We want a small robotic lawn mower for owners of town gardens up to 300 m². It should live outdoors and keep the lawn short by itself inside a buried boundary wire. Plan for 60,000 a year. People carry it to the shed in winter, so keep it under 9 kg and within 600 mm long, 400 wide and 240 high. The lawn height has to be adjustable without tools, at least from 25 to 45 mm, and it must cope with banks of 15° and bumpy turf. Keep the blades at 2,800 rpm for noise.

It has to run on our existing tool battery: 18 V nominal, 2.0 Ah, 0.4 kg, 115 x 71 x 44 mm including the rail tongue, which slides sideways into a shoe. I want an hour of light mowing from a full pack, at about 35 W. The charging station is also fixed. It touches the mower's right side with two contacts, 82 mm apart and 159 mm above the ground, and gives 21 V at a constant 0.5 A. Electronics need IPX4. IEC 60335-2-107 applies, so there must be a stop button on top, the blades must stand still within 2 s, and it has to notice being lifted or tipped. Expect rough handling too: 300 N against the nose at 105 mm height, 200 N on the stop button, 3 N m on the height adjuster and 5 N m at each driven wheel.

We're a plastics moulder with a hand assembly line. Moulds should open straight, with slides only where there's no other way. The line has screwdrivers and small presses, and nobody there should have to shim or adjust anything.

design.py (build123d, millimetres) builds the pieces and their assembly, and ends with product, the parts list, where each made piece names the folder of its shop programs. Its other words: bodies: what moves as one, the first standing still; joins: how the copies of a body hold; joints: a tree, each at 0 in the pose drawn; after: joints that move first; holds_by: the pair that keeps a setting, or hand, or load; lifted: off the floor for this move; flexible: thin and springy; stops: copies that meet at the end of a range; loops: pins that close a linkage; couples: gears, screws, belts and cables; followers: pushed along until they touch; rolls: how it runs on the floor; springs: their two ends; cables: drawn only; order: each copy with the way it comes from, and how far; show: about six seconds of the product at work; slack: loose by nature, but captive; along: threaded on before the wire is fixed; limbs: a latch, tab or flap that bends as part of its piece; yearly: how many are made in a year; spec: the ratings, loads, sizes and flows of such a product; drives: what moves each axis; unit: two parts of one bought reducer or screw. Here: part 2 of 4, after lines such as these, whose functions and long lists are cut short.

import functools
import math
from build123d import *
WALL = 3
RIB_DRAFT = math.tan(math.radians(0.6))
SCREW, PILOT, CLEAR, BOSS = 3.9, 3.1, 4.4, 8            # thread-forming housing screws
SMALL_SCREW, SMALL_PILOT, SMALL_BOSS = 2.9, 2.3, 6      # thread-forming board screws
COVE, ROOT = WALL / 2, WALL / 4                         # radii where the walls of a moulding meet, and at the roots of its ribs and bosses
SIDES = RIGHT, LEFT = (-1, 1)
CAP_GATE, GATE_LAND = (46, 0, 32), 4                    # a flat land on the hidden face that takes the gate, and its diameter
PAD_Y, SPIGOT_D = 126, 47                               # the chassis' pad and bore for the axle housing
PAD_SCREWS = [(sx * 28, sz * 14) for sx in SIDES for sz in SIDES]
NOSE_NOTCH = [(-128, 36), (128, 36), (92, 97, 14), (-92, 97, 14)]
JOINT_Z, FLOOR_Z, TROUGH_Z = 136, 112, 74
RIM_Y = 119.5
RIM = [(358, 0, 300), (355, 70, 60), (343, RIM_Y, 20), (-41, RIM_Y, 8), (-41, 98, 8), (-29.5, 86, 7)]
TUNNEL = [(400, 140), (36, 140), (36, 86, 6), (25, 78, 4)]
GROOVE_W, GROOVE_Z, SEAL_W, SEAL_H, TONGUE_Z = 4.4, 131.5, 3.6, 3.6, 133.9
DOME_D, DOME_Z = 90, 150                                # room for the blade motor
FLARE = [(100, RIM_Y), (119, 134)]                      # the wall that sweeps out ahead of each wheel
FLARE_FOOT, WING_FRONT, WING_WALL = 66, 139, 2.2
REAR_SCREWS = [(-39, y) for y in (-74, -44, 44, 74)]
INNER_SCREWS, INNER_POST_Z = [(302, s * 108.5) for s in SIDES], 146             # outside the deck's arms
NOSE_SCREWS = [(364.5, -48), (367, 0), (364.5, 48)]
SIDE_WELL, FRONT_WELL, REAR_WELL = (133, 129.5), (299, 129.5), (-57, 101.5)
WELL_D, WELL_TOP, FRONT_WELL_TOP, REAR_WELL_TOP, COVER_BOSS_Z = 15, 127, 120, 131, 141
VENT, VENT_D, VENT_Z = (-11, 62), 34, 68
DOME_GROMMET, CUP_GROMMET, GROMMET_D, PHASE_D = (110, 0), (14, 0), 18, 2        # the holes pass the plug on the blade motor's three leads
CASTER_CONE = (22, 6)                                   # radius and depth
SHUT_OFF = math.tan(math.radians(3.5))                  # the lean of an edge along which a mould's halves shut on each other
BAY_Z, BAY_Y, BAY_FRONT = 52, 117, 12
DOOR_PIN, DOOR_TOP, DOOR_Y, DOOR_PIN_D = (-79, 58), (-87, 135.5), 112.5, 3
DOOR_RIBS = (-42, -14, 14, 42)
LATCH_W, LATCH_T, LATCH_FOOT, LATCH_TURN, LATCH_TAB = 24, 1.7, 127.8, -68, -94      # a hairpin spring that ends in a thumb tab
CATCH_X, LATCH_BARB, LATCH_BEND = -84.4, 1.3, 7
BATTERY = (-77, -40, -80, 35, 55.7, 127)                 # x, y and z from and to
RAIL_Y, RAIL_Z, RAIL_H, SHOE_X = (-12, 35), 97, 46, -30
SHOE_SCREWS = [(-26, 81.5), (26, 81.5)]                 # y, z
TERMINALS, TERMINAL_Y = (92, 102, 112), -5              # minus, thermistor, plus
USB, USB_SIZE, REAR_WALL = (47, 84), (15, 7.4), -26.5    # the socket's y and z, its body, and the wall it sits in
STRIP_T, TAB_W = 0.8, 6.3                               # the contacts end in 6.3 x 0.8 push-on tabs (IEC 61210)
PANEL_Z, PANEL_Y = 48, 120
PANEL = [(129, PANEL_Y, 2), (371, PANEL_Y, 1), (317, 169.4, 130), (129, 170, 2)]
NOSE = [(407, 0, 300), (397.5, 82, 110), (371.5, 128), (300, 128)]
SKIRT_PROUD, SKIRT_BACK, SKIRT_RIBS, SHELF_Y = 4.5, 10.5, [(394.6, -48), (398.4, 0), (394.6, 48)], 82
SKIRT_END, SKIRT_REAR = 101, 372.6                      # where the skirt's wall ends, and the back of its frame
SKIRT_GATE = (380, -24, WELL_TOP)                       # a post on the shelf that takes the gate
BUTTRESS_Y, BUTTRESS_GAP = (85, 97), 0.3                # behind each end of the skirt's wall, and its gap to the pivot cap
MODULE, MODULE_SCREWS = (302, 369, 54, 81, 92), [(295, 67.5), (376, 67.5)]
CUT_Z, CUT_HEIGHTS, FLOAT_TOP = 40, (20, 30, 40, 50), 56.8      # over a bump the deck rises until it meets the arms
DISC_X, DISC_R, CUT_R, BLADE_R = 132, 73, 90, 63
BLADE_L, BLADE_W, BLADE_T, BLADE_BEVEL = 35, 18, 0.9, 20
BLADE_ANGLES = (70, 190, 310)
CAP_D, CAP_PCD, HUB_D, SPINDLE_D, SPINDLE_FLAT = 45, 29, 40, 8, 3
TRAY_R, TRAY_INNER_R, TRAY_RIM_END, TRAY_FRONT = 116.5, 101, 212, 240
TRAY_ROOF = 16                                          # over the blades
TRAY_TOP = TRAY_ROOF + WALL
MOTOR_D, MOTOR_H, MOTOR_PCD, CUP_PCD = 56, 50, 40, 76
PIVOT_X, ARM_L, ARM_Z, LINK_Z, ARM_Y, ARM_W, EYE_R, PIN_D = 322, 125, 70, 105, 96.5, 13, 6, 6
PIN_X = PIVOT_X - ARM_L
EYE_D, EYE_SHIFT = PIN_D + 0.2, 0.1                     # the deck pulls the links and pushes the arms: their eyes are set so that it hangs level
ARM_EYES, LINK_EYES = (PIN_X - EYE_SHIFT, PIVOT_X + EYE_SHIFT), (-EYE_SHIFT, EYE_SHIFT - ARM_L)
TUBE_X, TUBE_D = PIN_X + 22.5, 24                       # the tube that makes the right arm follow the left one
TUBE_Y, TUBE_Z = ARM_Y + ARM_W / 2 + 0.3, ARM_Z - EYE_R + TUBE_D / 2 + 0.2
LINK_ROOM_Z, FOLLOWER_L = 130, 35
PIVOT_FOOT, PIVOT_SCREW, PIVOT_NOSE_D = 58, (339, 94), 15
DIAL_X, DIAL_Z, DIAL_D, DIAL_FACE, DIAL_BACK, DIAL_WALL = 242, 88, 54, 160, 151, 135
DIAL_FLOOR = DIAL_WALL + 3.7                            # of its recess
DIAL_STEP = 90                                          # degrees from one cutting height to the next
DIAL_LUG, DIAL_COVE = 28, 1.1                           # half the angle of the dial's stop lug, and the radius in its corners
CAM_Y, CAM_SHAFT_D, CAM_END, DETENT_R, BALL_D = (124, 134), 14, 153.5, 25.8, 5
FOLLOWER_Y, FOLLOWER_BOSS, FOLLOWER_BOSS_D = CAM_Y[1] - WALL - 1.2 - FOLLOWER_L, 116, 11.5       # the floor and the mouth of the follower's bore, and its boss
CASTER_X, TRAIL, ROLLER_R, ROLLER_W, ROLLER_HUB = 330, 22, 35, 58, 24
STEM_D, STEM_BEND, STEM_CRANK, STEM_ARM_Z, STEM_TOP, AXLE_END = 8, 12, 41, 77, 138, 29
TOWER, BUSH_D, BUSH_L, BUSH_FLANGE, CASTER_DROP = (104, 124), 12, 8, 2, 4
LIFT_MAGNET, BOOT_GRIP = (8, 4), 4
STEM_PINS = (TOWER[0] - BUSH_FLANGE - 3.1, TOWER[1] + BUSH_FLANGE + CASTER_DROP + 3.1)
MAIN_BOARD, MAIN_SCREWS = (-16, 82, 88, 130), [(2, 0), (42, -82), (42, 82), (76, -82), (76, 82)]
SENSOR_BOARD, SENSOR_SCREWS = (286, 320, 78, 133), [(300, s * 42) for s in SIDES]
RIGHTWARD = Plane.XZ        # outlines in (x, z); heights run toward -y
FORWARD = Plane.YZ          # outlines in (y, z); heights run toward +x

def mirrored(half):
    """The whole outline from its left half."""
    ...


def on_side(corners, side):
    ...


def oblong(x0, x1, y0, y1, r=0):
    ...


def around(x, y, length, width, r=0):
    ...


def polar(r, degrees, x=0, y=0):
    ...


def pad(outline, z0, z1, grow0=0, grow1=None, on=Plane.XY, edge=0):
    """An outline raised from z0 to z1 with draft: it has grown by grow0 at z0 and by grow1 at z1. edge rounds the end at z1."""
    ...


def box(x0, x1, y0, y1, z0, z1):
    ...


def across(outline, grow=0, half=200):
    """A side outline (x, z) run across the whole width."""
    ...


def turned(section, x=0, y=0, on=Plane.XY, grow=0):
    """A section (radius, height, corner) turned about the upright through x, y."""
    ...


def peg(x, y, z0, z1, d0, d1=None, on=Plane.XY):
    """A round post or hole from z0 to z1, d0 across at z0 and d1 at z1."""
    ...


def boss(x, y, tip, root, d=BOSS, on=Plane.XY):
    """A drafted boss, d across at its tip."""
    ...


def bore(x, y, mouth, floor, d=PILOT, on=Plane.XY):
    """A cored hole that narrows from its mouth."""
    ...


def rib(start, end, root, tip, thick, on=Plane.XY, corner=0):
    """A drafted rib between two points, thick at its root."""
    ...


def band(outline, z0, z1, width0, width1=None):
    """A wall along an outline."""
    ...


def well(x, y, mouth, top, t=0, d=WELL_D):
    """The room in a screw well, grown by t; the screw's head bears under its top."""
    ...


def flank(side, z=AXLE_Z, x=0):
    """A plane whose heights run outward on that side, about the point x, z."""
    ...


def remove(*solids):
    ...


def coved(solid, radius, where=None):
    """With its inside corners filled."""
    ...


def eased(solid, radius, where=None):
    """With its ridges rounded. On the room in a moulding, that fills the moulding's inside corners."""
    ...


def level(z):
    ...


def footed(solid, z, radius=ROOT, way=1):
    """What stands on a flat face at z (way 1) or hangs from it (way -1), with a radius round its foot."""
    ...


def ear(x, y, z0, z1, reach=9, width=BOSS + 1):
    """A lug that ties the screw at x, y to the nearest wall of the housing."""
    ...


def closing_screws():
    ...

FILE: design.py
# ================================================================ Chassis
@functools.cache
def tub(t):
    """The solid tub, t inside its skin: a trough for the wheel drives, a high floor over the deck, a shallow cone round the caster's stem."""
    body = pad(mirrored(RIM), TROUGH_Z + t, JOINT_Z + t, -3.1 - t, -2 - t)
    reach, depth = CASTER_CONE
    cone = turned([(0, FLOOR_Z - depth + t), (BUSH_D / 2 + 1, FLOOR_Z - depth + t), (reach, FLOOR_Z + t), (reach, FLOOR_Z + t + 1), (0, FLOOR_Z + t + 1)], CASTER_X)
    body = body.cut(pad(mirrored(TUNNEL), TROUGH_Z - 4, FLOOR_Z + t, t, t - 0.8, edge=COVE + t)).solid()
    return eased(body, COVE + WALL - t, lambda p: p.Z < JOINT_Z - 1).fuse(cone).solid()


def dome(t):
    r = DOME_D / 2
    return turned([(0, FLOOR_Z - 1), (r + 6, FLOOR_Z - 1), (r + 6, FLOOR_Z + t), (r + t, FLOOR_Z + t, COVE + WALL - t), (r + t - 1.5, DOME_Z + t, 8 + t), (0, DOME_Z + t)], DISC_X, 0)


@functools.cache
def link_room(side, t):
    """The channel in the floor that a link and its cheeks rise into."""
    rear, step, front = PIN_X - 15, PIN_X + 14, PIVOT_X + 6
    plan = [(rear, ARM_Y - 14, 3), (step, ARM_Y - 14, 3), (step + 8, ARM_Y - 8.2, 5), (front, ARM_Y - 7.4, 3), (front, ARM_Y + 7.4, 3), (step + 8, ARM_Y + 8.2, 5), (step, ARM_Y + 17.5, 3), (rear, ARM_Y + 17.5, 3)]
    roof = across([(150, 100), (front + 10, 100), (front + 10, FLOOR_Z + 6), (step, LINK_ROOM_Z, 20), (150, LINK_ROOM_Z)], t)
    return eased(pad(on_side(plan, side), FLOOR_Z - 3, LINK_ROOM_Z + 5, t, t - 0.5).intersect(roof)[0], COVE + t, lambda p: p.Z > FLOOR_Z)


@functools.cache
def chassis_hollows(t):
    """What rises into the housing from below: the dome, the links' channels, the screw wells and the core of the board's post."""
    x, y = MAIN_SCREWS[0]
    wells = [pad(around(x, y, 11.2, 11.2, 5), FLOOR_Z - 1, INNER_POST_Z - WALL + t, t, t - 0.6) for x, y in INNER_SCREWS]
    channels = [footed(link_room(s, t), FLOOR_Z + t, COVE) if t == WALL else link_room(s, t) for s in SIDES]
    return [dome(t), *channels, *wells, peg(x, y, TROUGH_Z - 1, 116 + t, 5.5 + 2 * t, 4 + 2 * t)]


def fork_outline(side):
    return oblong(PIVOT_X - 10, PIVOT_X + 12.2, side * ARM_Y - 10.5, side * ARM_Y + 10.5, COVE)


def pivot_block(side):
    """With a nose for its cap's screw."""
    (x0, y0, r), (x1, *_), (_, y1, _), _ = fork_outline(side)
    x, y, nose = PIVOT_SCREW[0], side * PIVOT_SCREW[1], BOSS / 2 - 2.2
    outline = [(x0, y0, r), (x1, y0, r), (x1, y - nose, 4), (x + nose, y - nose, nose - 0.2), (x + nose, y + nose, nose - 0.2), (x1, y + nose, 4), (x1, y1, r), (x0, y1, r)]
    return pad(outline, PIVOT_FOOT, FLOOR_Z + WALL, 2.2, 2.8)


def apron(side):
    """Beside the deck; its head lies in the floor."""
    outer, inner, top = RIM_Y - 2.5, RIM_Y - 2.5 - WALL, FLOOR_Z + COVE + WALL
    lean = RIB_DRAFT * (top - FLARE_FOOT)
    section = [(inner + lean, FLARE_FOOT), (outer - lean, FLARE_FOOT), (outer, top), (inner - 4, top), (inner - 4, FLOOR_Z), (inner, FLOOR_Z, COVE)]
    ends = pad(oblong(33, FLARE[0][0] + 2, -RIM_Y, RIM_Y), top, FLARE_FOOT, 0, -lean)
    return pad([(side * y, *rest) for y, *rest in section], 30, FLARE[0][0] + 5, on=FORWARD).intersect(ends)[0]


def pivot_pocket(side):
    """The tapered seat that holds a fork on all sides, its lead-in, and the slot for arm and link."""
    return [pad(fork_outline(side), PIVOT_FOOT, FLOOR_Z, 0.2, 0.2 - RIB_DRAFT * (FLOOR_Z - PIVOT_FOOT)), pad(fork_outline(side), PIVOT_FOOT, PIVOT_FOOT + 1.5, 0.9, 0),
            pad(around(PIVOT_X - 10, side * ARM_Y, 12, ARM_W + 3.4), PIVOT_FOOT - 1, FLOOR_Z, 0, -0.57)]


def axle_pad(side):
    on = flank(side)
    return [peg(0, 0, RIM_Y - 3.5, PAD_Y, 55.4, 55, on), *(peg(x, z, RIM_Y - 3.5, PAD_Y, BOSS + 1, BOSS + 0.6, on) for x, z in PAD_SCREWS)]


def pivot_core(side, t=0):
    return peg(PIVOT_SCREW[0], side * PIVOT_SCREW[1], PIVOT_FOOT + 15 - t, FLOOR_Z + 4, 4 + 2 * t, 4.9 + 2 * t)


def usb_window():
    return pad(around(*USB, *USB_SIZE, 1), SHOE_X - 1, REAR_WALL + 4, 0.05, on=FORWARD)


@functools.cache
def make_chassis():
    rim, rear_wall = mirrored(RIM), -28
    wells = [(x, s * y) for x, y in (FRONT_WELL, REAR_WELL) for s in SIDES]
    (fx0, fy0), (fx1, fy1) = FLARE
    on_floor = [*(boss(x, y, MAIN_BOARD[3], FLOOR_Z, SMALL_BOSS) for x, y in MAIN_SCREWS[1:]), *(boss(x, y, SENSOR_BOARD[3], FLOOR_Z, SMALL_BOSS) for x, y in SENSOR_SCREWS),
                boss(*MODULE_SCREWS[0], FLOOR_Z + 13.5, FLOOR_Z),
                *(rib((x0, y), (x1, y), FLOOR_Z, FLOOR_Z + 12, 2, corner=0.8) for x0, x1, y in ((30, 100, 30), (30, 100, -30), (165, 314, 22), (165, 314, -22))),
                *(rib((x, s * y0), (x, s * y1), FLOOR_Z, FLOOR_Z + 12, 2, corner=0.8) for x, y0, y1 in ((DISC_X, 45, 118), (225, 21.5, 118)) for s in SIDES)]
    posts = [*(footed(p, FLOOR_Z + WALL) for p in on_floor), boss(*MAIN_SCREWS[0], MAIN_BOARD[3], FLOOR_Z, SMALL_BOSS), boss(CASTER_X, 0, TOWER[1], TOWER[0], BUSH_D + 5),
             *(rib((rear_wall, y), (-17.5, y), TROUGH_Z, z + 4, 7.6) for y, z in SHOE_SCREWS),
             *(rib(polar(7, a, CASTER_X), polar(23, a, CASTER_X), TOWER[0], TOWER[1] - BOOT_GRIP - 0.3, 2.4) for a in range(30, 360, 60))]
    flange = [pad(rim, JOINT_Z - 8.5, JOINT_Z - 6.5, -2.6, 4.1), pad(rim, JOINT_Z - 6.5, JOINT_Z, 4.1, 4.25)]
    with BuildPart() as chassis:
        add(coved(tub(0).fuse(*flange, *map(pivot_block, SIDES)).solid(), COVE, lambda p: p.Z > WELL_TOP or abs(p.Y) > CASTER_CONE[0] + 1))
        add([p for s in SIDES for p in axle_pad(s)])
        # lugs for the screws that close the housing, and for the panels
        add([ear(x, y, JOINT_Z - 3, JOINT_Z, 7) for x, y in closing_screws()] + [ear(x, y, JOINT_Z - 5, JOINT_Z - 2.5, 7, 16) for x, y in wells[:2]]
            + [ear(x, y + math.copysign(3.5, y), REAR_WELL_TOP, JOINT_Z, 15, 16) for x, y in wells[2:]])
        add([boss(x, y, WELL_TOP, JOINT_Z - 1, BOSS + 0.4) for x, y in closing_screws()[len(REAR_SCREWS):]]
            + [boss(x, y, FRONT_WELL_TOP, JOINT_Z - 3) for x, y in wells[:2]] + [boss(x, y, COVER_BOSS_Z, JOINT_Z - 1, BOSS + 0.4) for x, y in wells[2:]])
        for s in SIDES:
            # side aprons beside the deck, swept out ahead of the wheels
            add([apron(s), rib((fx0 - 1.5, s * (fy0 - 3.6)), (fx1 + 1, s * (fy1 - 0.4)), JOINT_Z, FLARE_FOOT, 3.4).cut(pad(rim, FLOOR_Z + 1, JOINT_Z, -4))])
            # a gusset behind the pivot block of the deck's arms
            gusset = rib((PIVOT_X - 34, s * (ARM_Y - 11.7)), (PIVOT_X - 11, s * (ARM_Y - 11.7)), FLOOR_Z + 1, PIVOT_FOOT, 3)
            add(gusset.intersect(across([(PIVOT_X - 34, FLOOR_Z + 1), (PIVOT_X - 11, PIVOT_FOOT + 14), (PIVOT_X - 11, FLOOR_Z + 1)]))[0])
        add(boss(CASTER_X, 0, TOWER[0], FLOOR_Z - 2, BUSH_D + 5))
        add([part for h in chassis_hollows(WALL) for part in h.intersect(box(-50, 400, -150, 150, JOINT_Z - 1, 200)) or ()])
        # pads for the battery shoe and its terminals
        add([peg(y, z, SHOE_X, rear_wall + 2, 9, 9.2, FORWARD) for y, z in SHOE_SCREWS] + [pad(around(TERMINAL_Y, z, 12, 5, 2), SHOE_X, rear_wall + 2, 0, 0.1, FORWARD) for z in TERMINALS])
        remove(tub(WALL).cut(*chassis_hollows(WALL), *posts))
        remove(eased(band(rim, GROOVE_Z, JOINT_Z + 1, GROOVE_W - 0.2, GROOVE_W), 0.5, level(GROOVE_Z)), *chassis_hollows(0), *(cut for s in SIDES for cut in pivot_pocket(s)), *(pivot_core(s) for s in SIDES))
        remove(*(peg(x, y, WELL_TOP, COVER_BOSS_Z, CLEAR) for x, y in closing_screws() + wells[2:]), *(peg(x, y, INNER_POST_Z - 3, INNER_POST_Z + 1, CLEAR) for x, y in INNER_SCREWS),
               *(bore(x, y, FRONT_WELL_TOP, JOINT_Z - 2) for x, y in wells[:2]), *(bore(PIVOT_SCREW[0], s * PIVOT_SCREW[1], PIVOT_FOOT, PIVOT_FOOT + 12.5) for s in SIDES),
               bore(*MODULE_SCREWS[0], FLOOR_Z, FLOOR_Z + 11.5), peg(CASTER_X, 0, TOWER[0], TOWER[1], BUSH_D),
               *(bore(x, y, MAIN_BOARD[3], FLOOR_Z + (WALL if y else 6.5), SMALL_PILOT) for x, y in MAIN_SCREWS), *(bore(x, y, SENSOR_BOARD[3], FLOOR_Z + WALL, SMALL_PILOT) for x, y in SENSOR_SCREWS),
               peg(*DOME_GROMMET, DOME_Z - 1, DOME_Z + 4, GROMMET_D), peg(*VENT, TROUGH_Z - 1, TROUGH_Z + 4, 7.9))
        for s in SIDES:
            remove(peg(0, 0, RIM_Y - 7, PAD_Y + 1, SPIGOT_D - 0.1, SPIGOT_D + 0.2, flank(s)), peg(0, 0, PAD_Y - 2.7, PAD_Y + 1, SPIGOT_D + 3.1, on=flank(s)),
                   *(bore(x, z, PAD_Y, PAD_Y - 9.7, on=flank(s)) for x, z in PAD_SCREWS))
        remove(*(bore(y, z, SHOE_X, -19, on=FORWARD) for y, z in SHOE_SCREWS), usb_window(),
               *(box(SHOE_X - 1, -22, TERMINAL_Y - TAB_W / 2 + 0.03, TERMINAL_Y + TAB_W / 2 - 0.03, z - STRIP_T / 2, z + STRIP_T / 2) for z in TERMINALS))
    return chassis.part


def make_housing_seal():
    """Foam cord, squeezed by a third: solid rubber would bow the rim between its screws."""
    with BuildPart() as seal:
        add(band(mirrored(RIM), GROOVE_Z, GROOVE_Z + SEAL_H, SEAL_W))
    return seal.part


# ================================================================ Battery bay
def bay_body(t):
    body = pad(oblong(-110, BAY_FRONT + 1, -BAY_Y, BAY_Y, 4), BAY_Z + t, 140, -0.9 - t, -t)
    return body.intersect(across([(-120, BAY_Z), (BAY_FRONT - 2.5, BAY_Z, 9), (BAY_FRONT - 0.3, TROUGH_Z - 2.9), (BAY_FRONT - 0.3, 150), (-120, 150)], -t))[0]


def bay_hollows(t):
    hollows = [*(well(REAR_WELL[0], s * REAR_WELL[1], BAY_Z - 1, REAR_WELL_TOP, t) for s in SIDES), peg(*VENT, BAY_Z - 1, VENT_Z + t, VENT_D + 2 * t, VENT_D - 1 + 2 * t)]
    return [eased(h, COVE + t / 2, lambda p: p.Z > BAY_Z) for h in hollows]


def bay_headroom():
    """What the chassis and the rear cover take from above the bay's side walls."""
    return across([(40, TROUGH_Z - 0.1), (-38.5, TROUGH_Z - 0.1), (-41.8, 126.5), (-46, 126.5), (-46.6, DOOR_TOP[1]), (-130, DOOR_TOP[1]), (-130, 170), (40, 170)], half=170)


def bay_doorway():
    (px, _), (tx, tz) = DOOR_PIN, DOOR_TOP
    return across([(px - 4.5, 40), (tx - 2.2, tz + 1), (-130, tz + 1), (-130, 40)])


def make_battery_bay():
    px, pz = DOOR_PIN
    drains = [around(x, s * y, length, width, min(length, width) / 2) for x, y, length, width in ((-42, 101, 5, 9), (-35.5, 88, 5, 12), (-20, 88, 10, 5)) for s in SIDES]
    hooks = around(-29, -3, 13, 21, 3.5)
    ridges = [oblong(x - 0.8, x + 0.8, y0, y1, 0.8) for x, spans in ((-56, ((-74, -54), (-46, -4), (4, 46), (54, 74))), (-48, ((-74, -30), (-22, 22), (30, 74)))) for y0, y1 in spans]
    with BuildPart() as bay:
        add(bay_body(0))
        remove(eased(bay_body(WALL), COVE, lambda p: p.Z < DOOR_TOP[1] and p.X > -100).cut(*(footed(h, BAY_Z + WALL, COVE) for h in bay_hollows(2.2))))
        add([pad(d, BAY_Z - 1.2, BAY_Z + 1, 1.3) for d in [*drains, hooks]] + [pad(r, BAY_Z - 0.8, BAY_Z + 1) for r in ridges])
        add([peg(REAR_WELL[0], s * REAR_WELL[1], REAR_WELL_TOP - WALL, REAR_WELL_TOP, 12) for s in SIDES])
        remove(bay_headroom(), bay_doorway(), box(-100, px + 4, -DOOR_Y - 0.5, DOOR_Y + 0.5, 40, 60))
        remove(*bay_hollows(0), *(peg(REAR_WELL[0], s * REAR_WELL[1], 120, 140, CLEAR) for s in SIDES), *(pad(d, BAY_Z - 2, BAY_Z + 3, -0.1, -0.25) for d in drains),
               pad(hooks, BAY_Z - 2, BAY_Z), *(pad(around(-29, -3 + s * 6.5, 8, 4, 2), BAY_Z - 1, BAY_Z + 3) for s in SIDES),
               *(peg(VENT[0] + 3.6 * i, VENT[1] + 3.6 * j, VENT_Z - 1, VENT_Z + 3, 2) for i in range(-3, 4) for j in range(-3, 4) if i * i + j * j < 12),
               peg(px, pz, -125, 125, DOOR_PIN_D + 0.3, on=RIGHTWARD))
    return bay.part


def door_x(z):
    """The middle of the door's plate at that height."""
    return DOOR_PIN[0] + (DOOR_TOP[0] - DOOR_PIN[0]) * (z - DOOR_PIN[1]) / (DOOR_TOP[1] - DOOR_PIN[1])


def latch_notch():
    return box(DOOR_TOP[0] - 3, DOOR_TOP[0] + 3, -LATCH_W / 2 - 1, LATCH_W / 2 + 1, LATCH_FOOT + LATCH_T, DOOR_TOP[1] + 1)


def latch_section():
    """In along the lower leg and out along the upper one, whose barb catches behind the rear cover's edge; a thumb on the tab presses it free."""
    root, top, barb, tip = door_x(LATCH_FOOT), DOOR_TOP[1] - 0.1, CATCH_X + 0.3, JOINT_Z + LATCH_BARB
    return [(root, LATCH_FOOT), (LATCH_TURN, LATCH_FOOT + 0.25, 3), (LATCH_TURN, top - 0.25, 3), (barb + 5, top - 0.1), (barb + 0.8, tip), (barb, tip), (barb, top), (LATCH_TAB, top - 0.2, 0.5),
            (LATCH_TAB, top - LATCH_T + 0.1, 0.5), (LATCH_TURN - LATCH_T, top - LATCH_T - 0.25, 1.3), (LATCH_TURN - LATCH_T, LATCH_FOOT + LATCH_T + 0.25, 1.3), (root, LATCH_FOOT + LATCH_T)]


def latch_plan():
    """The latch narrows behind the door's plate, for the mould's shut-off."""
    root, tip = DOOR_TOP[0], LATCH_TURN + 1
    return pad(mirrored([(tip, LATCH_W / 2 - SHUT_OFF * (tip - root)), (root, LATCH_W / 2), (LATCH_TAB - 40, LATCH_W / 2)]), LATCH_FOOT - 1, JOINT_Z + 5)


def make_battery_door():
    (px, pz), (tx, tz), half = DOOR_PIN, DOOR_TOP, WALL / 2
    swell = across([(px - 1, pz + 4), (door_x(78) - 9, 78, 25), (tx - 1, tz - 4), (tx + 5, tz - 4), (px + 3, pz + 4)])
    with BuildPart() as door:
        add(across([(px - half, pz - 1.5), (px + half, pz - 1.5), (tx + half, tz), (tx - half, tz)], half=DOOR_Y))
        add([peg(px, pz, s * (DOOR_Y - 12), s * DOOR_Y, 6.6, on=RIGHTWARD) for s in SIDES])
        outside = across([(px, pz), (tx, tz), (-120, tz), (-120, pz)])
        add([rib((y, pz + 2), (y, tz - 2), px + 2, -100, 2.6, FORWARD).intersect(swell)[0].intersect(outside)[0] for y in DOOR_RIBS])
        # a rib keeps the battery on its rails
        add(rib((BATTERY[3] + 1.6, 80), (BATTERY[3] + 1.6, 112), tx, -68, 2.4, FORWARD).cut(outside))
        remove(latch_notch(), *(peg(px, pz, s * (DOOR_Y - 9), s * DOOR_Y, DOOR_PIN_D - 0.04, on=RIGHTWARD) for s in SIDES))
        add(across(latch_section()).intersect(latch_plan())[0])
    return door.part


def shoe_windows(x1=SHOE_X + 1):
    """Windows under the lips of the rails."""
    return [pad(oblong(RAIL_Y[0] + 2, RAIL_Y[1] - 2, *sorted((RAIL_Z + s * (RAIL_H / 2 + 0.3), RAIL_Z + s * (RAIL_H / 2 - 3.4)))), SHOE_X - 7, x1, 0, SHUT_OFF * (x1 + 7 - SHOE_X), FORWARD) for s in SIDES]


def terminal_seats():
    """Recesses in which the shoe traps the terminals' wings against the chassis."""
    return [pad(around(TERMINAL_Y, z, 16.6, 1.6), SHOE_X - 1.7, SHOE_X + 1, on=FORWARD) for z in TERMINALS]


def make_battery_shoe():
    base, half = SHOE_X - WALL, RAIL_H / 2 + 0.3
    with BuildPart() as shoe:
        add(pad(oblong(SHOE_SCREWS[0][0] - 7, RAIL_Y[1] + 2, RAIL_Z - half - 4, RAIL_Z + half + 4, 2), base, SHOE_X, on=FORWARD))
        add([pad(oblong(RAIL_Y[0] + 2.1, RAIL_Y[1] - 2.1, *sorted((RAIL_Z + s * (half + 2.8), RAIL_Z + s * (half - 3.2)))), base + 0.5, SHOE_X - 9.5, 0, -0.1, FORWARD) for s in SIDES])
        add(rib((RAIL_Y[0] - 1.6, RAIL_Z - 10), (RAIL_Y[0] - 1.6, RAIL_Z + 20), base + 0.5, SHOE_X - 9, 2.6, FORWARD))      # end stop
        remove(*shoe_windows(), *terminal_seats(), *(peg(y, z, base - 1, SHOE_X + 1, CLEAR, on=FORWARD) for y, z in SHOE_SCREWS),
               *(pad(around(TERMINAL_Y, z, 12.4, 1.6), base - 0.01, SHOE_X + 1, on=FORWARD) for z in TERMINALS),
               pad(oblong(19, 29.2, RAIL_Z - 5.5, RAIL_Z + 11.5, 1), base - 0.01, SHOE_X + 1, on=FORWARD))       # the pack's latch drops in here
    return shoe.part


TERMINAL_FLAT = [(-9, -6, 1), (-1.6, -6), (-1.6, -8, 0.5), (0, -8, 0.5), (0, -TAB_W / 2), (14, -TAB_W / 2, 1), (14, TAB_W / 2, 1), (0, TAB_W / 2), (0, 8, 0.5), (-1.6, 8, 0.5), (-1.6, 6), (-9, 6, 3)]


def make_battery_terminal():
    with BuildPart() as terminal:
        add(pad(TERMINAL_FLAT, 0, STRIP_T))
    return terminal.part


# ================================================================ Side panels, front skirt, module cover
def panel_hollows(side, t):
    return [well(x, side * y, PANEL_Z - 1, top, t) for (x, y), top in ((SIDE_WELL, WELL_TOP), (FRONT_WELL, FRONT_WELL_TOP))]


def dial_frame(t):
    """The recess round the dial, grown by t."""
    if t:
        return pad(oblong(DIAL_X - 31, DIAL_X + 31, 0, DIAL_Z + 31, 31), -DIAL_WALL - t / 2, -164, t + 0.4, t - 0.1, RIGHTWARD).intersect(box(0, 400, 0, 200, PANEL_Z + 1, 200))[0]
    sill, top = PANEL_Z + WALL + 1, DIAL_Z + 31
    return pad([(DIAL_X - 31, sill, 2), (DIAL_X + 31, sill, 2), (DIAL_X + 31, top, 31), (DIAL_X - 31, top, 31)], -165, -DIAL_FLOOR, 0.5, 0, RIGHTWARD, edge=COVE)


def dial_stop(first, last, tip, root, on=Plane.XY):
    """A lug between two angles about the dial's axis: a hand's torque loads it along its length."""
    return pad([polar(14, first), polar(17.8, first), polar(17.8, last), polar(14, last)], tip, root, 0, RIB_DRAFT * abs(root - tip), on)


def side_panel(side):
    plan, floor = on_side(PANEL, side), PANEL_Z + WALL
    tray = pad(plan, PANEL_Z, PANEL_Z + 10, -1)
    walls = [rib((PANEL[0][0] + 4, side * (PANEL_Y + 1.7)), (364, side * (PANEL_Y + 1.7)), PANEL_Z + 1, FLOOR_Z, 3.2, corner=1),
             rib((PANEL[0][0] + 1.6, side * 135), (PANEL[0][0] + 1.6, side * 164), PANEL_Z + 1, FLOOR_Z, 3, corner=1),
             *(h.intersect(box(0, 400, -200, 200, PANEL_Z, 200))[0] for h in panel_hollows(side, 2.1))]
    with BuildPart() as panel:
        add(pad(plan, PANEL_Z, PANEL_Z + 10, 0, -0.2))
        add(box(140, 150, *sorted((side * 169, side * PANEL[-1][1])), PANEL_Z, PANEL_Z + 2.4))      # land for the gate
        remove(pad([(x, y, max(r, 4)) for x, y, r in plan], PANEL_Z + 11, floor, -2.1, -2.3, edge=COVE))
        add([coved(walls[0].fuse(*walls[1:]).solid(), COVE, lambda p: abs(p.Y) > PANEL_Y + 2.5 and p.Z > PANEL_Z + 10 and p.Z < FLOOR_Z - 1), *(footed(w, floor, COVE).intersect(tray)[0] for w in walls)])
        add([peg(x, side * y, top - WALL, top, 12) for (x, y), top in ((SIDE_WELL, WELL_TOP), (FRONT_WELL, FRONT_WELL_TOP))])
        if side > 0:
            on = flank(1, DIAL_Z, DIAL_X)
            remove(box(DIAL_X - 35, DIAL_X + 35, 160, 175, PANEL_Z + WALL, 70))
            add(pad([(DIAL_WALL + 1, PANEL_Z + 1), (169, PANEL_Z + 1), (169, PANEL_Z + WALL), (DIAL_WALL + 1, PANEL_Z + WALL + 0.7)], DIAL_X - 33, DIAL_X + 33, on=FORWARD))
            back = rib((DIAL_X - 36, DIAL_WALL + 1.8), (DIAL_X + 36, DIAL_WALL + 1.8), PANEL_Z + 1, DIAL_Z + 35, 3.6, corner=1)
            add([back, footed(back, floor, COVE), dial_frame(WALL), footed(dial_frame(WALL), floor, COVE)])
            remove(dial_frame(0))
            tubes = [peg(0, 0, DIAL_WALL + 1.5, DIAL_BACK - 2.5, CAM_SHAFT_D + 5.8, CAM_SHAFT_D + 5.4), peg(0, DETENT_R, DIAL_WALL + 1.5, DIAL_BACK - 0.7, 9.6, 9.2)]
            add([*(on.location * footed(tube, DIAL_FLOOR, COVE) for tube in tubes),
                 dial_stop(DIAL_STEP + DIAL_LUG + 0.3, 2 * DIAL_STEP - DIAL_LUG - 0.3, DIAL_BACK - 3, DIAL_WALL + 1.5, on)])      # bush, detent tube and end stop
            add(pad(oblong(205, 272, 155.5, 164.5, 4.5), PANEL_Z + 1, PANEL_Z - 1.3, 0, -1.5))        # finger grip
            remove(peg(0, 0, DIAL_WALL - 1, DIAL_BACK, CAM_SHAFT_D + 0.5, CAM_SHAFT_D + 0.7, on), peg(0, DETENT_R, DIAL_WALL + WALL, DIAL_BACK, BALL_D + 0.25, BALL_D + 0.4, on),
                   pad(around(DIAL_X, 129, 19, 10, 1.5), PANEL_Z - 1, floor + COVE), across([(DIAL_X - 31, 53, 4), (DIAL_X + 20, 53, 4), (DIAL_X + 23, 120), (DIAL_X - 34, 120)], half=PANEL_Y + 3.6))
        remove(*(eased(h, COVE, lambda p: p.Z > FLOOR_Z) for h in panel_hollows(side, 0)), *(peg(x, side * y, 110, 130, CLEAR) for x, y in (SIDE_WELL, FRONT_WELL)))
    return panel.part


def make_right_panel():
    return side_panel(-1)


def make_left_panel():
    return side_panel(1)


SKIRT_TOP = NOSE_NOTCH[2][1] - 0.4


def nose_prism(z0, z1, grow0, grow1=None):
    return pad(mirrored(NOSE), z0, z1, grow0, grow1)


def skirt_cores():
    return [pad(around(x, y, 4.8, 4.8, 1.2), PANEL_Z + 6.5, SKIRT_TOP + 1, -0.2, 0.6) for x, y in SKIRT_RIBS]


def skirt_hollow():
    return eased(nose_prism(PANEL_Z - 1, FLOOR_Z, -SKIRT_BACK - 2.5, -SKIRT_BACK - 3.2), COVE, level(FLOOR_Z))


def shelf_span():
    """The ends of the shelf lean, for the mould's shut-off."""
    return pad(oblong(300, 420, -SHELF_Y, SHELF_Y), 90, 120, 0, -30 * SHUT_OFF)


def chassis_room():
    return pad(mirrored(RIM), 90, 130, -2.1, -1.7)


def skirt_buttress(side):
    """A hollow rib that passes a bump on the skirt to the nose of a pivot cap, so that the skirt's screws take no leverage"""
    back, foot, (y0, y1) = PIVOT_SCREW[0] + PIVOT_NOSE_D / 2 + BUTTRESS_GAP, PANEL_Z + 4, BUTTRESS_Y
    lean = RIB_DRAFT * (SKIRT_TOP - foot)
    outside = pad(on_side(oblong(back, 400, y0, y1, 2), side), SKIRT_TOP, foot, 0, -lean)
    inside = pad(on_side(oblong(back + 4, 410, y0 + 2.8, y1 - 2.8, COVE), side), SKIRT_TOP, foot, 0, lean)
    return outside.cut(inside).intersect(nose_prism(foot, SKIRT_TOP, -SKIRT_BACK - 1.5))[0]

def make_front_skirt():
    arch, opening = pad(NOSE_NOTCH, 340, 420, -0.4, on=FORWARD), pad(NOSE_NOTCH, 340, 420, -4.4, on=FORWARD)
    wall = nose_prism(NOSE_NOTCH[0][1], SKIRT_TOP, -SKIRT_BACK - 0.7, -SKIRT_BACK)
    recess = eased(opening.cut(wall).solid(), COVE, lambda p: p.Z > PANEL_Z and p.X < 400)
    shelf = nose_prism(SKIRT_TOP - 1, FLOOR_Z + WALL, -SKIRT_BACK, -SKIRT_BACK - 0.3)
    posts = [*(well(x, y, FLOOR_Z, WELL_TOP, 2, 9.6) for x, y in NOSE_SCREWS), boss(*MODULE_SCREWS[1], FLOOR_Z + 11, FLOOR_Z + 1, BOSS - 0.6), boss(*SKIRT_GATE, FLOOR_Z + 1, GATE_LAND)]
    with BuildPart() as skirt:
        add(nose_prism(PANEL_Z, SKIRT_TOP, SKIRT_PROUD, -1))      # the frame in the shell's notch, round a recessed wall
        remove(recess, opening.intersect(box(340, 420, -140, 140, 20, PANEL_Z + 4))[0], *(opening.intersect(box(340, 420, *sorted((s * SKIRT_END, s * 140)), 20, 90))[0] for s in SIDES))
        add([pad(around(x, y, 10, 9, 1.5), PANEL_Z + 4, SKIRT_TOP - 1, -0.3, 0.5) for x, y in SKIRT_RIBS])
        add(arch, mode=Mode.INTERSECT)
        add([part.intersect(shelf_span())[0] for part in (shelf, footed(shelf, SKIRT_TOP, COVE))])
        remove(skirt_hollow())
        add([footed(p, FLOOR_Z + WALL) for p in posts] + [peg(x, y, WELL_TOP - WALL, WELL_TOP, 9) for x, y in NOSE_SCREWS])
        remove(chassis_room(), *skirt_cores(), box(300, SKIRT_REAR, -140, 140, 40, 90))
        remove(*(well(x, y, FLOOR_Z - 1, WELL_TOP, 0, 9.6) for x, y in NOSE_SCREWS), *(peg(x, y, 120, 130, CLEAR) for x, y in NOSE_SCREWS), bore(*MODULE_SCREWS[1], FLOOR_Z, FLOOR_Z + 11))
        add([skirt_buttress(s).intersect(arch)[0] for s in SIDES])
    return coved(skirt.part.solid(), ROOT, lambda p: BUTTRESS_Y[0] - 1 < abs(p.Y) < BUTTRESS_Y[1] and SKIRT_REAR < p.X < 380 and PANEL_Z + 15 < p.Z < SKIRT_TOP - 20)


def module_body(t):
    x0, x1, y0, y1, foot = MODULE
    return pad(oblong(x0, x1, y0, y1, 6), FLOOR_Z + t, foot + t, -t, -t - 0.8, edge=3.5 - t)


def make_module_cover():
    with BuildPart() as cover:
        add(module_body(0))
        add(pad(oblong(MODULE_SCREWS[0][0] - 6, MODULE_SCREWS[1][0] + 6, MODULE_SCREWS[0][1] - 6, MODULE_SCREWS[0][1] + 6, 6), FLOOR_Z - WALL, FLOOR_Z))
        add([turned([(4.4, FLOOR_Z - 1), (6, FLOOR_Z - 1), (5.85, FLOOR_Z - WALL - 2.5), (4.55, FLOOR_Z - WALL - 2.5)], x, y) for x, y in MODULE_SCREWS])       # a rim round each screw's head
        remove(module_body(2), *(peg(x, y, FLOOR_Z - 3, FLOOR_Z, CLEAR) for x, y in MODULE_SCREWS))
    return cover.part


# ================================================================ Cutting deck (z = 0 at the blades)
def horseshoe(r, front, corner=0):
    return [(DISC_X - r, -r, r), (front, -r, corner), (front, r, corner), (DISC_X - r, r, r)]


def tray_hood(t):
    """The room for the disc, grown by t."""
    return pad(horseshoe(TRAY_INNER_R, 300), -6, TRAY_ROOF + t, 1.05 * t, 0.75 * t - 7.5, edge=5 + t)


def tray_rim(t):
    return pad(horseshoe(TRAY_R, TRAY_RIM_END, 8), 6 + t, -5 + t, -t, -t - 1, edge=4.5 - t)


def tray_drains():
    r = (TRAY_R + TRAY_INNER_R) / 2 + 1
    return [*(polar(r, 180 + a, DISC_X) for a in (0, -22, 22, -45, 45, -59, 59, -72, 72, -83, 83)), *((x, s * r) for x in (174, 195) for s in SIDES)]


def pin_heights():
    return [z - CUT_Z for z in (ARM_Z, LINK_Z)]


def tray_fork(side):
    """Two cheeks for the pins of an arm and a link, tied by a web."""
    y, top = side * ARM_Y, pin_heights()[1] + 6.5
    side_view = across([(PIN_X - 12, -3), (PIN_X + 9, -3), (PIN_X + 6.5, top, 6), (PIN_X - 11, top, 3)])
    cheeks = [rib((PIN_X - 13, y + k * 8.5), (PIN_X + 10, y + k * 8.5), -3, top, 3.9).intersect(side_view)[0] for k in SIDES]
    web = rib((PIN_X - 9.3, y - 8.5), (PIN_X - 9.3, y + 8.5), -3, top - 4, 3.2)
    return coved(web.fuse(*cheeks).solid(), COVE, lambda p: p.X > PIN_X - 9 and p.Z < top - 5)


@functools.cache
def make_guard_tray():
    outline = pad(mirrored([(TRAY_FRONT, 84, 6), (TRAY_RIM_END - 8, 130), (0, 130)]), -10, 30, -0.7, 0)
    with BuildPart() as tray:
        add(tray_rim(0).cut(tray_rim(WALL)))
        add(box(DISC_X + 5, DISC_X + 15, TRAY_R - 1, TRAY_R, 3.5, 6))      # land for the gate
        add(tray_hood(WALL).intersect(outline)[0].cut(box(0, 300, -150, 150, -10, -4), box(TRAY_RIM_END - 4, 300, -150, 150, -10, 6)))
        add(footed(tray_hood(WALL), WALL - 5, COVE).intersect(box(0, PIN_X, -150, 150, -10, 6))[0])      # the hood's foot in the rim
        add(footed(rib((TRAY_FRONT - 1.6, -80), (TRAY_FRONT - 1.6, 80), TRAY_ROOF + 1, TRAY_TOP + 7, 2.5, corner=1), TRAY_TOP, COVE).intersect(outline)[0])
        add([tray_fork(s) for s in SIDES])
        add([footed(rib(polar(46, a, DISC_X), polar(86, a, DISC_X), TRAY_ROOF + 1, TRAY_TOP + 4, 1.8, corner=0.7), TRAY_TOP) for a in (-35, 35, 90, 150, 210, 270)])
        remove(tray_hood(0))
        add([footed(pad(oblong(189, 226, s * 84 - 2, s * 84 + 2, 2), TRAY_ROOF + 1, TRAY_ROOF - 8, 0, -0.7), TRAY_ROOF, COVE, -1) for s in SIDES])      # guard fins
        add(footed(turned([(30, TRAY_ROOF + 1), (30.2, 8), (31.8, 8), (32, TRAY_ROOF + 1)], DISC_X), TRAY_ROOF, ROOT, -1))       # labyrinth ring
        remove(*(peg(x, y, -6, -1.5, 4.5) for x, y in tray_drains()), peg(DISC_X, 0, TRAY_ROOF - 1, TRAY_TOP + 1, 22.2), peg(DISC_X, -84, TRAY_ROOF - 1, TRAY_TOP + 1, 6),
               *(peg(*polar(pcd / 2, a, DISC_X), TRAY_ROOF - 1, TRAY_TOP + 1, CLEAR) for pcd in (MOTOR_PCD, CUP_PCD) for a in (0, 120, 240)),
               *(peg(PIN_X, z, -115, 115, PIN_D + 0.08, on=RIGHTWARD) for z in pin_heights()))
    return tray.part


def cup_body(t):
    r, top = MOTOR_D / 2 + 1.6 + WALL - t, MOTOR_H + 7 - t
    return turned([(0, -t), (r, -t), (r - 1, top, 5 - t), (0, top)])


def make_motor_cup():
    with BuildPart() as cup:
        add(cup_body(0))
        add([p for a in (0, 120, 240) for p in (boss(*polar(CUP_PCD / 2, a), 12, 0), rib(polar(30.5, a), polar(CUP_PCD / 2 - 2.5, a), 0, 12, 2.6))])
        remove(cup_body(WALL), *(bore(*polar(CUP_PCD / 2, a), 0, 12) for a in (0, 120, 240)), peg(*CUP_GROMMET, MOTOR_H, MOTOR_H + 9, GROMMET_D))
    return cup.part


HUB_FOOT, HUB_SEAT, HUB_TOP, DISC_Z = -1, 4, 14.5, 4


def spindle_d(grow, z0, z1):
    return peg(0, 0, z0, z1, SPINDLE_D + 2 * grow).cut(box(SPINDLE_FLAT + grow, 9, -9, 9, z0, z1))


def make_blade_hub():
    with BuildPart() as hub:
        add(turned([(6.6, HUB_FOOT), (HUB_D / 2 - 0.15, HUB_FOOT), (HUB_D / 2, HUB_FOOT + 6), (9, HUB_FOOT + 6, 1.5), (8.7, HUB_TOP), (0, HUB_TOP), (0, HUB_SEAT), (6.3, HUB_SEAT)]))
        remove(spindle_d(0.03, HUB_SEAT - 1, HUB_TOP + 1), *(peg(*polar(CAP_PCD / 2, a), HUB_FOOT - 1, HUB_FOOT + 7, 4) for a in BLADE_ANGLES))
    return hub.part


BLADE_SEAT = 1.3            # the bosses stand this far over the blades' underside


def make_blade_disc():
    floor, cap = HUB_FOOT - WALL, CAP_D / 2 + 0.2
    fin = pad([(42, 19.2, 0.7), (54, 26, 30), (65, 25, 0.7), (65, 26.8, 0.7), (53.6, 27.8, 31.8), (41.1, 20.8, 0.7)], DISC_Z + 1, BLADE_SEAT + 0.2)
    with BuildPart() as disc:
        add(turned([(0, floor), (cap, floor), (cap, floor - 2), (cap + 1.5, floor - 2), (31, DISC_Z, 2), (DISC_R - 4, DISC_Z), (DISC_R - 3.8, DISC_Z - 1), (DISC_R - 0.2, DISC_Z - 1, 1), (DISC_R, DISC_Z + 8), (DISC_R - 2.2, DISC_Z + 8),
                    (DISC_R - 2.5, DISC_Z + WALL, COVE), (29, DISC_Z + WALL, COVE), (28.8, DISC_Z + 7), (27.2, DISC_Z + 7), (27, DISC_Z), (23.4, HUB_FOOT, COVE), (22, HUB_FOOT, 0.5), (21.8, HUB_FOOT + 3), (HUB_D / 2 + 0.1, HUB_FOOT + 3),
                    (HUB_D / 2 + 0.1, HUB_FOOT), (0, HUB_FOOT)]))
        for a in BLADE_ANGLES:      # a boss for each blade, in a low guard rib, and a curved fin beside it
            x, y = polar(BLADE_R, a)
            guard = band([(71, -17, 1), (71, 17, 1), (52, 13, 5), (52, -13, 5)], DISC_Z - 1.6, DISC_Z + 1, 1.6).intersect(peg(0, 0, 0, 9, 2 * DISC_R - 6))[0]
            add([boss(x, y, BLADE_SEAT, DISC_Z + 1, 11), footed(boss(x, y, DISC_Z + 7, DISC_Z + 1, 11), DISC_Z + WALL), guard.rotate(Axis.Z, a), fin.rotate(Axis.Z, a)])
        remove(*(peg(*polar(BLADE_R, a), 0, BLADE_SEAT + 7.5, 5) for a in BLADE_ANGLES), *(peg(*polar(CAP_PCD / 2, a), floor - 1, HUB_FOOT + 1, CLEAR) for a in BLADE_ANGLES))
    return disc.part


def make_centre_cap():
    with BuildPart() as cap:
        with BuildSketch():
            Circle(CAP_D / 2)
            with Locations(*(polar(CAP_PCD / 2, a) for a in BLADE_ANGLES)):
                Circle(CLEAR / 2, mode=Mode.SUBTRACT)
        extrude(amount=1)
    return cap.part


BLADE_TIP, BLADE_HOLE, BLADE_LAND = round(math.sqrt(CUT_R ** 2 - (BLADE_W / 2) ** 2) - BLADE_R, 1), 5.6, 0.1


def make_blade():
    """Both long edges are ground, so that the disc cuts either way round."""
    run = (BLADE_T - BLADE_LAND) / math.tan(math.radians(BLADE_BEVEL))
    with BuildPart() as blade:
        with BuildSketch(Plane.YZ.offset(BLADE_TIP - BLADE_L)):
            Polygon((-BLADE_W / 2, 0), (BLADE_W / 2, 0), (BLADE_W / 2, BLADE_LAND), (BLADE_W / 2 - run, BLADE_T), (run - BLADE_W / 2, BLADE_T), (-BLADE_W / 2, BLADE_LAND), align=None)
        extrude(amount=BLADE_L)
        Hole(BLADE_HOLE / 2)
    return blade.part


BLADE_SCREW = dict(head=9.5, head_h=2.6, shoulder=5.2, thread=4, length=6, neck=3.1, neck_l=1, socket=3, socket_h=1.8)


def make_blade_screw():
    """A shoulder screw: it seats on the insert and leaves the blade free to swing. Its thread carries a locking patch"""
    s = BLADE_SCREW
    with BuildPart() as screw:
        add(turned([(0, -s["head_h"]), (s["head"] / 2, -s["head_h"], 1.2), (s["head"] / 2, 0), (s["shoulder"] / 2, 0), (s["shoulder"] / 2, BLADE_SEAT), (s["neck"] / 2, BLADE_SEAT),
                    (s["neck"] / 2, BLADE_SEAT + s["neck_l"]), (s["thread"] / 2, BLADE_SEAT + s["neck_l"]), (s["thread"] / 2, BLADE_SEAT + s["length"]), (0, BLADE_SEAT + s["length"])]))
        with BuildSketch(Plane.XY.offset(-s["head_h"])):
            RegularPolygon(s["socket"] / 2, 6, major_radius=False)
        extrude(amount=s["socket_h"], mode=Mode.SUBTRACT)
    return screw.part


# ================================================================ Deck linkage and height setting
def arm_pockets(t=0):
    """Open upward; the left arm's is shallow over the follower."""
    start, floor, top = TUBE_X + TUBE_D / 2 + 0.3, ARM_Z - EYE_R + WALL, TUBE_Z + TUBE_D / 2
    spans = [(RIGHT, start, 256, floor), (RIGHT, 258.5, 285, floor), (LEFT, start, DIAL_X - 5.6, floor), (LEFT, start, 260, ARM_Z + 5.6), (LEFT, DIAL_X + 5.6, 285, floor),
             *((s, *ends, floor) for s in SIDES for ends in ((PIN_X + 5.8, TUBE_X - TUBE_D / 2 - 0.3), (287.5, PIVOT_X - 5.8)))]
    return [pad(oblong(x0, x1, s * ARM_Y - 3.8, s * ARM_Y + 3.8, 2), top, z - t, t, t - 0.012 * (top - z), edge=COVE) for s, x0, x1, z in spans]


def tube_bore(side, reach=ARM_Y + 10):
    """Half of the tube's bore; it widens outward, and so drains."""
    return peg(TUBE_X, TUBE_Z, 0, -side * reach, TUBE_D - 7.4, TUBE_D - 7.4 + 0.019 * reach, RIGHTWARD)


def follower_bore(reach=FOLLOWER_BOSS + 1):
    r = PIN_D / 2 - 0.025
    return turned([(0, -FOLLOWER_Y), (r, -FOLLOWER_Y), (r, 0.6 - FOLLOWER_BOSS), (r + 0.6, -FOLLOWER_BOSS), (r + 0.6, -reach), (0, -reach)], DIAL_X, ARM_Z, RIGHTWARD)


def arm_collar(x, z, d, side, way):
    """The radius at the root of a tube or boss on an arm's outer (way 1) or inner face."""
    at, r = ARM_Y + way * (ARM_W / 2 - 0.15), d / 2
    section = [(r - 1, at - way), (r + COVE, at - way), (r + COVE, at), (r, at, COVE), (r, at + way * COVE), (r - 1, at + way * COVE)]
    return turned(section, on=flank(side, z, x))


def make_deck_arm():
    """Both lower arms on a closed tube, which carries the deck's weight over to the cam's follower on the left."""
    foot, top = ARM_Z - EYE_R, TUBE_Z + TUBE_D / 2 - 1
    plans = [oblong(PIN_X - EYE_R - 1, PIVOT_X + EYE_R + 1, s * ARM_Y - ARM_W / 2, s * ARM_Y + ARM_W / 2) for s in SIDES]
    side_view = across(oblong(PIN_X - EYE_R, PIVOT_X + EYE_R, foot, ARM_Z + EYE_R, EYE_R)).fuse(across([(TUBE_X, ARM_Z), (PIVOT_X - 8, ARM_Z), (PIVOT_X - 8, ARM_Z + EYE_R), (DIAL_X + 10, top), (TUBE_X, top)]))
    with BuildPart() as arm:
        add([pad(plan, ARM_Z, z, 0, -abs(z - ARM_Z) * RIB_DRAFT) for plan in plans for z in (foot, top)])
        add([arm_collar(TUBE_X, TUBE_Z, TUBE_D, s, -1) for s in SIDES] + [arm_collar(DIAL_X, ARM_Z, FOLLOWER_BOSS_D, LEFT, 1)])
        add(side_view, mode=Mode.INTERSECT)
        remove(*(pad(around(TUBE_X, s * ARM_Y, TUBE_D - 4, 7.6, 1), foot, ARM_Z, 0, -0.1) for s in SIDES))      # cored from below, round the tube
        add(peg(TUBE_X, TUBE_Z, -TUBE_Y, TUBE_Y, TUBE_D, on=RIGHTWARD))
        add(box(DIAL_X - 4, DIAL_X + 4, -TUBE_Y, 1 - TUBE_Y, ARM_Z - 2.5, ARM_Z))      # land for the gate
        add(peg(DIAL_X, ARM_Z, -ARM_Y - 5, -FOLLOWER_BOSS, FOLLOWER_BOSS_D, on=RIGHTWARD))
        remove(*arm_pockets(), *(tube_bore(s) for s in SIDES), *(peg(x, ARM_Z, -110, 110, EYE_D, on=RIGHTWARD) for x in ARM_EYES), follower_bore())
    return arm.part


def make_deck_link():
    with BuildPart() as link:
        add([pad(oblong(-ARM_L - EYE_R, EYE_R, -EYE_R, EYE_R, EYE_R), 0, k * ARM_W / 2, 0, -0.11) for k in SIDES])
        remove(*(pad(oblong(-ARM_L + 6.5, -6.5, -3.6, 3.6, 3), k * 1.25, k * ARM_W, -0.1, 0.1) for k in SIDES), *(peg(x, 0, -ARM_W, ARM_W, EYE_D) for x in LINK_EYES))
    return link.part


def pivot_cap(side):
    """A fork into which both pivot pins are pressed."""
    y, top = side * ARM_Y, LINK_Z + 6
    sx, sy = PIVOT_SCREW[0], side * PIVOT_SCREW[1]
    (x0, y0, r), (x1, *_), (_, y1, _), _ = fork_outline(side)
    gap, back = ARM_W / 2 + 0.3, x1 - 2.6
    fork = [(x0, y0, r), (x1, y0, r), (x1, y1, r), (x0, y1, r), (x0, y + gap, r), (back, y + gap, r), (back, y - gap, r), (x0, y - gap, r)]
    with BuildPart() as cap:
        add([pad(oblong(PIVOT_X - 15, PIVOT_X + 17, y - 14.5, y + 14.5, 4), PIVOT_FOOT - WALL, PIVOT_FOOT), peg(sx, sy, PIVOT_FOOT - WALL, PIVOT_FOOT, PIVOT_NOSE_D)])
        add(turned([(4.8, PIVOT_FOOT - 1), (7, PIVOT_FOOT - 1), (6.85, PIVOT_FOOT - WALL - 2.5), (4.95, PIVOT_FOOT - WALL - 2.5)], sx, sy))       # a rim round the screw's head
        add(footed(pad(fork, PIVOT_FOOT, top, 0, -RIB_DRAFT * (top - PIVOT_FOOT)), PIVOT_FOOT))
        remove(pad(oblong(PIVOT_X - 30, PIVOT_X + 1, y - 5.5, y + 5.5, 5.5), PIVOT_FOOT - 3, PIVOT_FOOT + 1), peg(sx, sy, PIVOT_FOOT - 3, PIVOT_FOOT + 1, CLEAR),
               *(peg(PIVOT_X, z, -y - 15, -y + 15, PIN_D - 0.04, on=RIGHTWARD) for z in (ARM_Z, LINK_Z)))
    return cap.part


def make_right_pivot_cap():
    return pivot_cap(-1)


def make_left_pivot_cap():
    return pivot_cap(1)


LINK_PIN = dict(head=9, head_h=2, grip=20.5, groove=5, groove_w=0.75, length=23)


def make_link_pin():
    p = LINK_PIN
    with BuildPart() as pin:
        add(turned([(0, p["head_h"]), (p["head"] / 2, p["head_h"], 0.5), (p["head"] / 2, 0), (PIN_D / 2, 0), (PIN_D / 2, -p["grip"]), (p["groove"] / 2, -p["grip"]), (p["groove"] / 2, -p["grip"] - p["groove_w"]),
                    (PIN_D / 2, -p["grip"] - p["groove_w"]), (PIN_D / 2, 0.5 - p["length"]), (PIN_D / 2 - 0.5, -p["length"]), (0, -p["length"])]))
    return pin.part


def cam_track(grow, z):
    """The spiral in which the follower lies; each quarter turn is one cutting height."""
    lever = (PIVOT_X - DIAL_X) / ARM_L
    rise = lever * (CUT_HEIGHTS[1] - CUT_HEIGHTS[0]) / math.radians(DIAL_STEP)
    points = []
    first, last = -15, 3 * DIAL_STEP + 3
    for a in (first + (last - first) * k / 19 for k in range(20)):
        r = DIAL_Z - ARM_Z + rise * math.radians(a - DIAL_STEP)
        pin, out = Vector(*polar(r, a), z), Vector(r, -rise).normalized().rotate(Axis.Z, a) * (PIN_D / 2 + grow)
        points.append(pin + out)
    end = Edge.make_three_point_arc(*(pin + out.rotate(Axis.Z, a) for a in (0, 35, 70)))      # round the follower at the lowest setting
    return Wire([Edge.make_spline(points), end, Edge.make_line(end @ 1, points[0])])


def cam_drum(grow, z0, z1, taper):
    return Solid.make_loft([cam_track(grow + taper, z0), cam_track(grow, z1)], True)


def cam_room(z0, z1):
    """The hollow in the drum, with a radius round its floor."""
    turns = [math.radians(a) for a in range(0, 91, 15)]
    cove = Solid.make_loft([cam_track(COVE * (math.cos(a) - 1) - 0.08, z1 + COVE * (math.sin(a) - 1)) for a in turns])
    return cam_drum(-0.08, z0, z1 - COVE, 0.12).fuse(cove)


def dial_key(grow, z0, z1):
    taper = RIB_DRAFT * (z1 - z0)
    return peg(0, 0, z0, z1, CAM_SHAFT_D + 2 * grow, CAM_SHAFT_D + 2 * (grow - taper)).cut(pad(oblong(5.7 + grow, 9, -9, 9), z0, z1, 0, taper))


def make_height_cam():
    y0, y1 = CAM_Y
    with BuildPart() as cam:
        add(cam_drum(WALL - 0.2, y0, y1, 0.15))
        add([peg(0, 0, y1, DIAL_WALL + 0.1, CAM_SHAFT_D + 4), peg(0, 0, y1, DIAL_BACK - 2.3, CAM_SHAFT_D + 0.22, CAM_SHAFT_D - 0.08), dial_key(-0.05, DIAL_BACK - 3, CAM_END)])
        remove(cam_room(y0 - 1, y1 - WALL), peg(0, 0, y1 - 3, CAM_END - WALL, 9, 8.4), peg(0, 0, CAM_END - 3, CAM_END + 1, CLEAR))
    return cam.part


def dial_body(t):
    disc = peg(0, 0, DIAL_BACK - t, DIAL_FACE - t, DIAL_D - 2 * t, DIAL_D - 2 * t - 0.4)
    body = disc.fuse(pad(around(0, 0, 11, DIAL_D - 10, 5.5), DIAL_FACE - 3, DIAL_FACE + 9 - t, -t, -t - 0.6, edge=max(2.6 - t, DIAL_COVE))).solid()
    return eased(body, DIAL_COVE, level(DIAL_FACE - t)) if t else coved(body, DIAL_COVE)


def make_height_dial():
    top = DIAL_FACE + 9
    socket = boss(0, 0, DIAL_BACK - 2.2, top, CAM_SHAFT_D + 4.4).cut(dial_key(0.05, DIAL_BACK - 3, top))
    with BuildPart() as dial:
        add(dial_body(0))
        add([socket.intersect(box(-20, 20, -20, 20, 0, DIAL_BACK + 1))[0], dial_stop(-DIAL_LUG, DIAL_LUG, DIAL_BACK - 7, DIAL_BACK + 1)])
        remove(dial_body(2.2).cut(boss(0, 0, CAM_END, top), socket, footed(dial_stop(-DIAL_LUG, DIAL_LUG, DIAL_BACK - 7, top), DIAL_FACE - 2.2, DIAL_COVE, -1), dial_stop(-DIAL_LUG, DIAL_LUG, DIAL_BACK - 7, top)))
        remove(bore(0, 0, CAM_END, CAM_END + 12.5))
        for a in range(0, 360, DIAL_STEP):      # a notch for the detent ball and a tick at each height
            remove(peg(0, DIAL_BACK - 1.5, DETENT_R - 3, DETENT_R + 3, BALL_D + 0.1, on=FORWARD).rotate(Axis.Z, a), box(23, 26, -0.6, 0.6, DIAL_FACE - 0.4, DIAL_FACE + 1).rotate(Axis.Z, a))
    return dial.part


# ================================================================ Caster
def stem_path():
    return [(0, 0, STEM_TOP), (0, 0, STEM_ARM_Z), (-TRAIL, STEM_CRANK, STEM_ARM_Z), (-TRAIL, STEM_CRANK, ROLLER_R), (-TRAIL, -AXLE_END, ROLLER_R)]


STEM_HOLES = math.degrees(math.atan2(STEM_CRANK, -TRAIL))       # the cross pins lie in the plane of the first bend


def make_caster_stem():
    with BuildPart() as stem:
        with BuildLine():
            FilletPolyline(*stem_path(), radius=STEM_BEND)
        with BuildSketch(Plane.XY.offset(STEM_TOP)):
            Circle(STEM_D / 2)
        sweep()
        remove(*(peg(0, z, -6, 6, 3, on=FORWARD).rotate(Axis.Z, STEM_HOLES) for z in STEM_PINS))
    return stem.part


def roller_body(t):
    end = ROLLER_W / 2 - t
    return turned([(0, -t), (ROLLER_R - t, -t), (ROLLER_R - 0.1 - 1.05 * t, 6, 60), (ROLLER_R - 2.6 - t, end, 12 - t), (13 + t, end), (12 + t, ROLLER_HUB - t), (0, ROLLER_HUB - t)])


def roller_half(tongue):
    """Half of the barrel; a tongue on one half centres it in the other for welding."""
    step = ROLLER_R - 1.4
    with BuildPart() as half:
        add(roller_body(0))
        remove(roller_body(2.6).cut(boss(0, 0, 0, ROLLER_HUB, STEM_D + 5), *(rib(polar(5, a), polar(36, a), ROLLER_W / 2, 3, 2) for a in range(0, 360, 60))))
        remove(peg(0, 0, -1, ROLLER_HUB + 1, STEM_D + 0.65, STEM_D + 0.2))
        if tongue:
            add(turned([(step - 1.2, -1.8), (step - 0.05, -1.8), (step - 0.05, 0), (step - 1.2, 0)]))
        else:
            remove(turned([(step - 2, -1), (step, -1), (step, 2), (step - 2, 2)]))
    return half.part


def make_inner_roller_half():
    return roller_half(True)


def make_outer_roller_half():
    return roller_half(False)


def make_caster_boot():
    """Stretched over the tower, it shuts the stem's bore off from the sealed housing without touching the stem."""
    foot, top, r = TOWER[1] - BOOT_GRIP, STEM_TOP + LIFT_MAGNET[1] + 1, BUSH_D / 2 + 2.3
    with BuildPart() as boot:
        add(turned([(r + 0.3, foot), (r + 1.2, foot), (r + 0.9, top + 1.1, 2), (0, top + 1.1), (0, top), (r - 0.2, top, 1), (r, foot + 0.6)]))
    return boot.part


def make_caster_bush():
    with BuildPart() as bush:
        add(turned([(STEM_D / 2 + 0.1, 0), (8, 0), (8, BUSH_FLANGE), (BUSH_D / 2 + 0.04, BUSH_FLANGE), (BUSH_D / 2 + 0.04, BUSH_FLANGE + BUSH_L - 0.8), (BUSH_D / 2 - 0.4, BUSH_FLANGE + BUSH_L), (STEM_D / 2 + 0.1, BUSH_FLANGE + BUSH_L)]))
    return bush.part
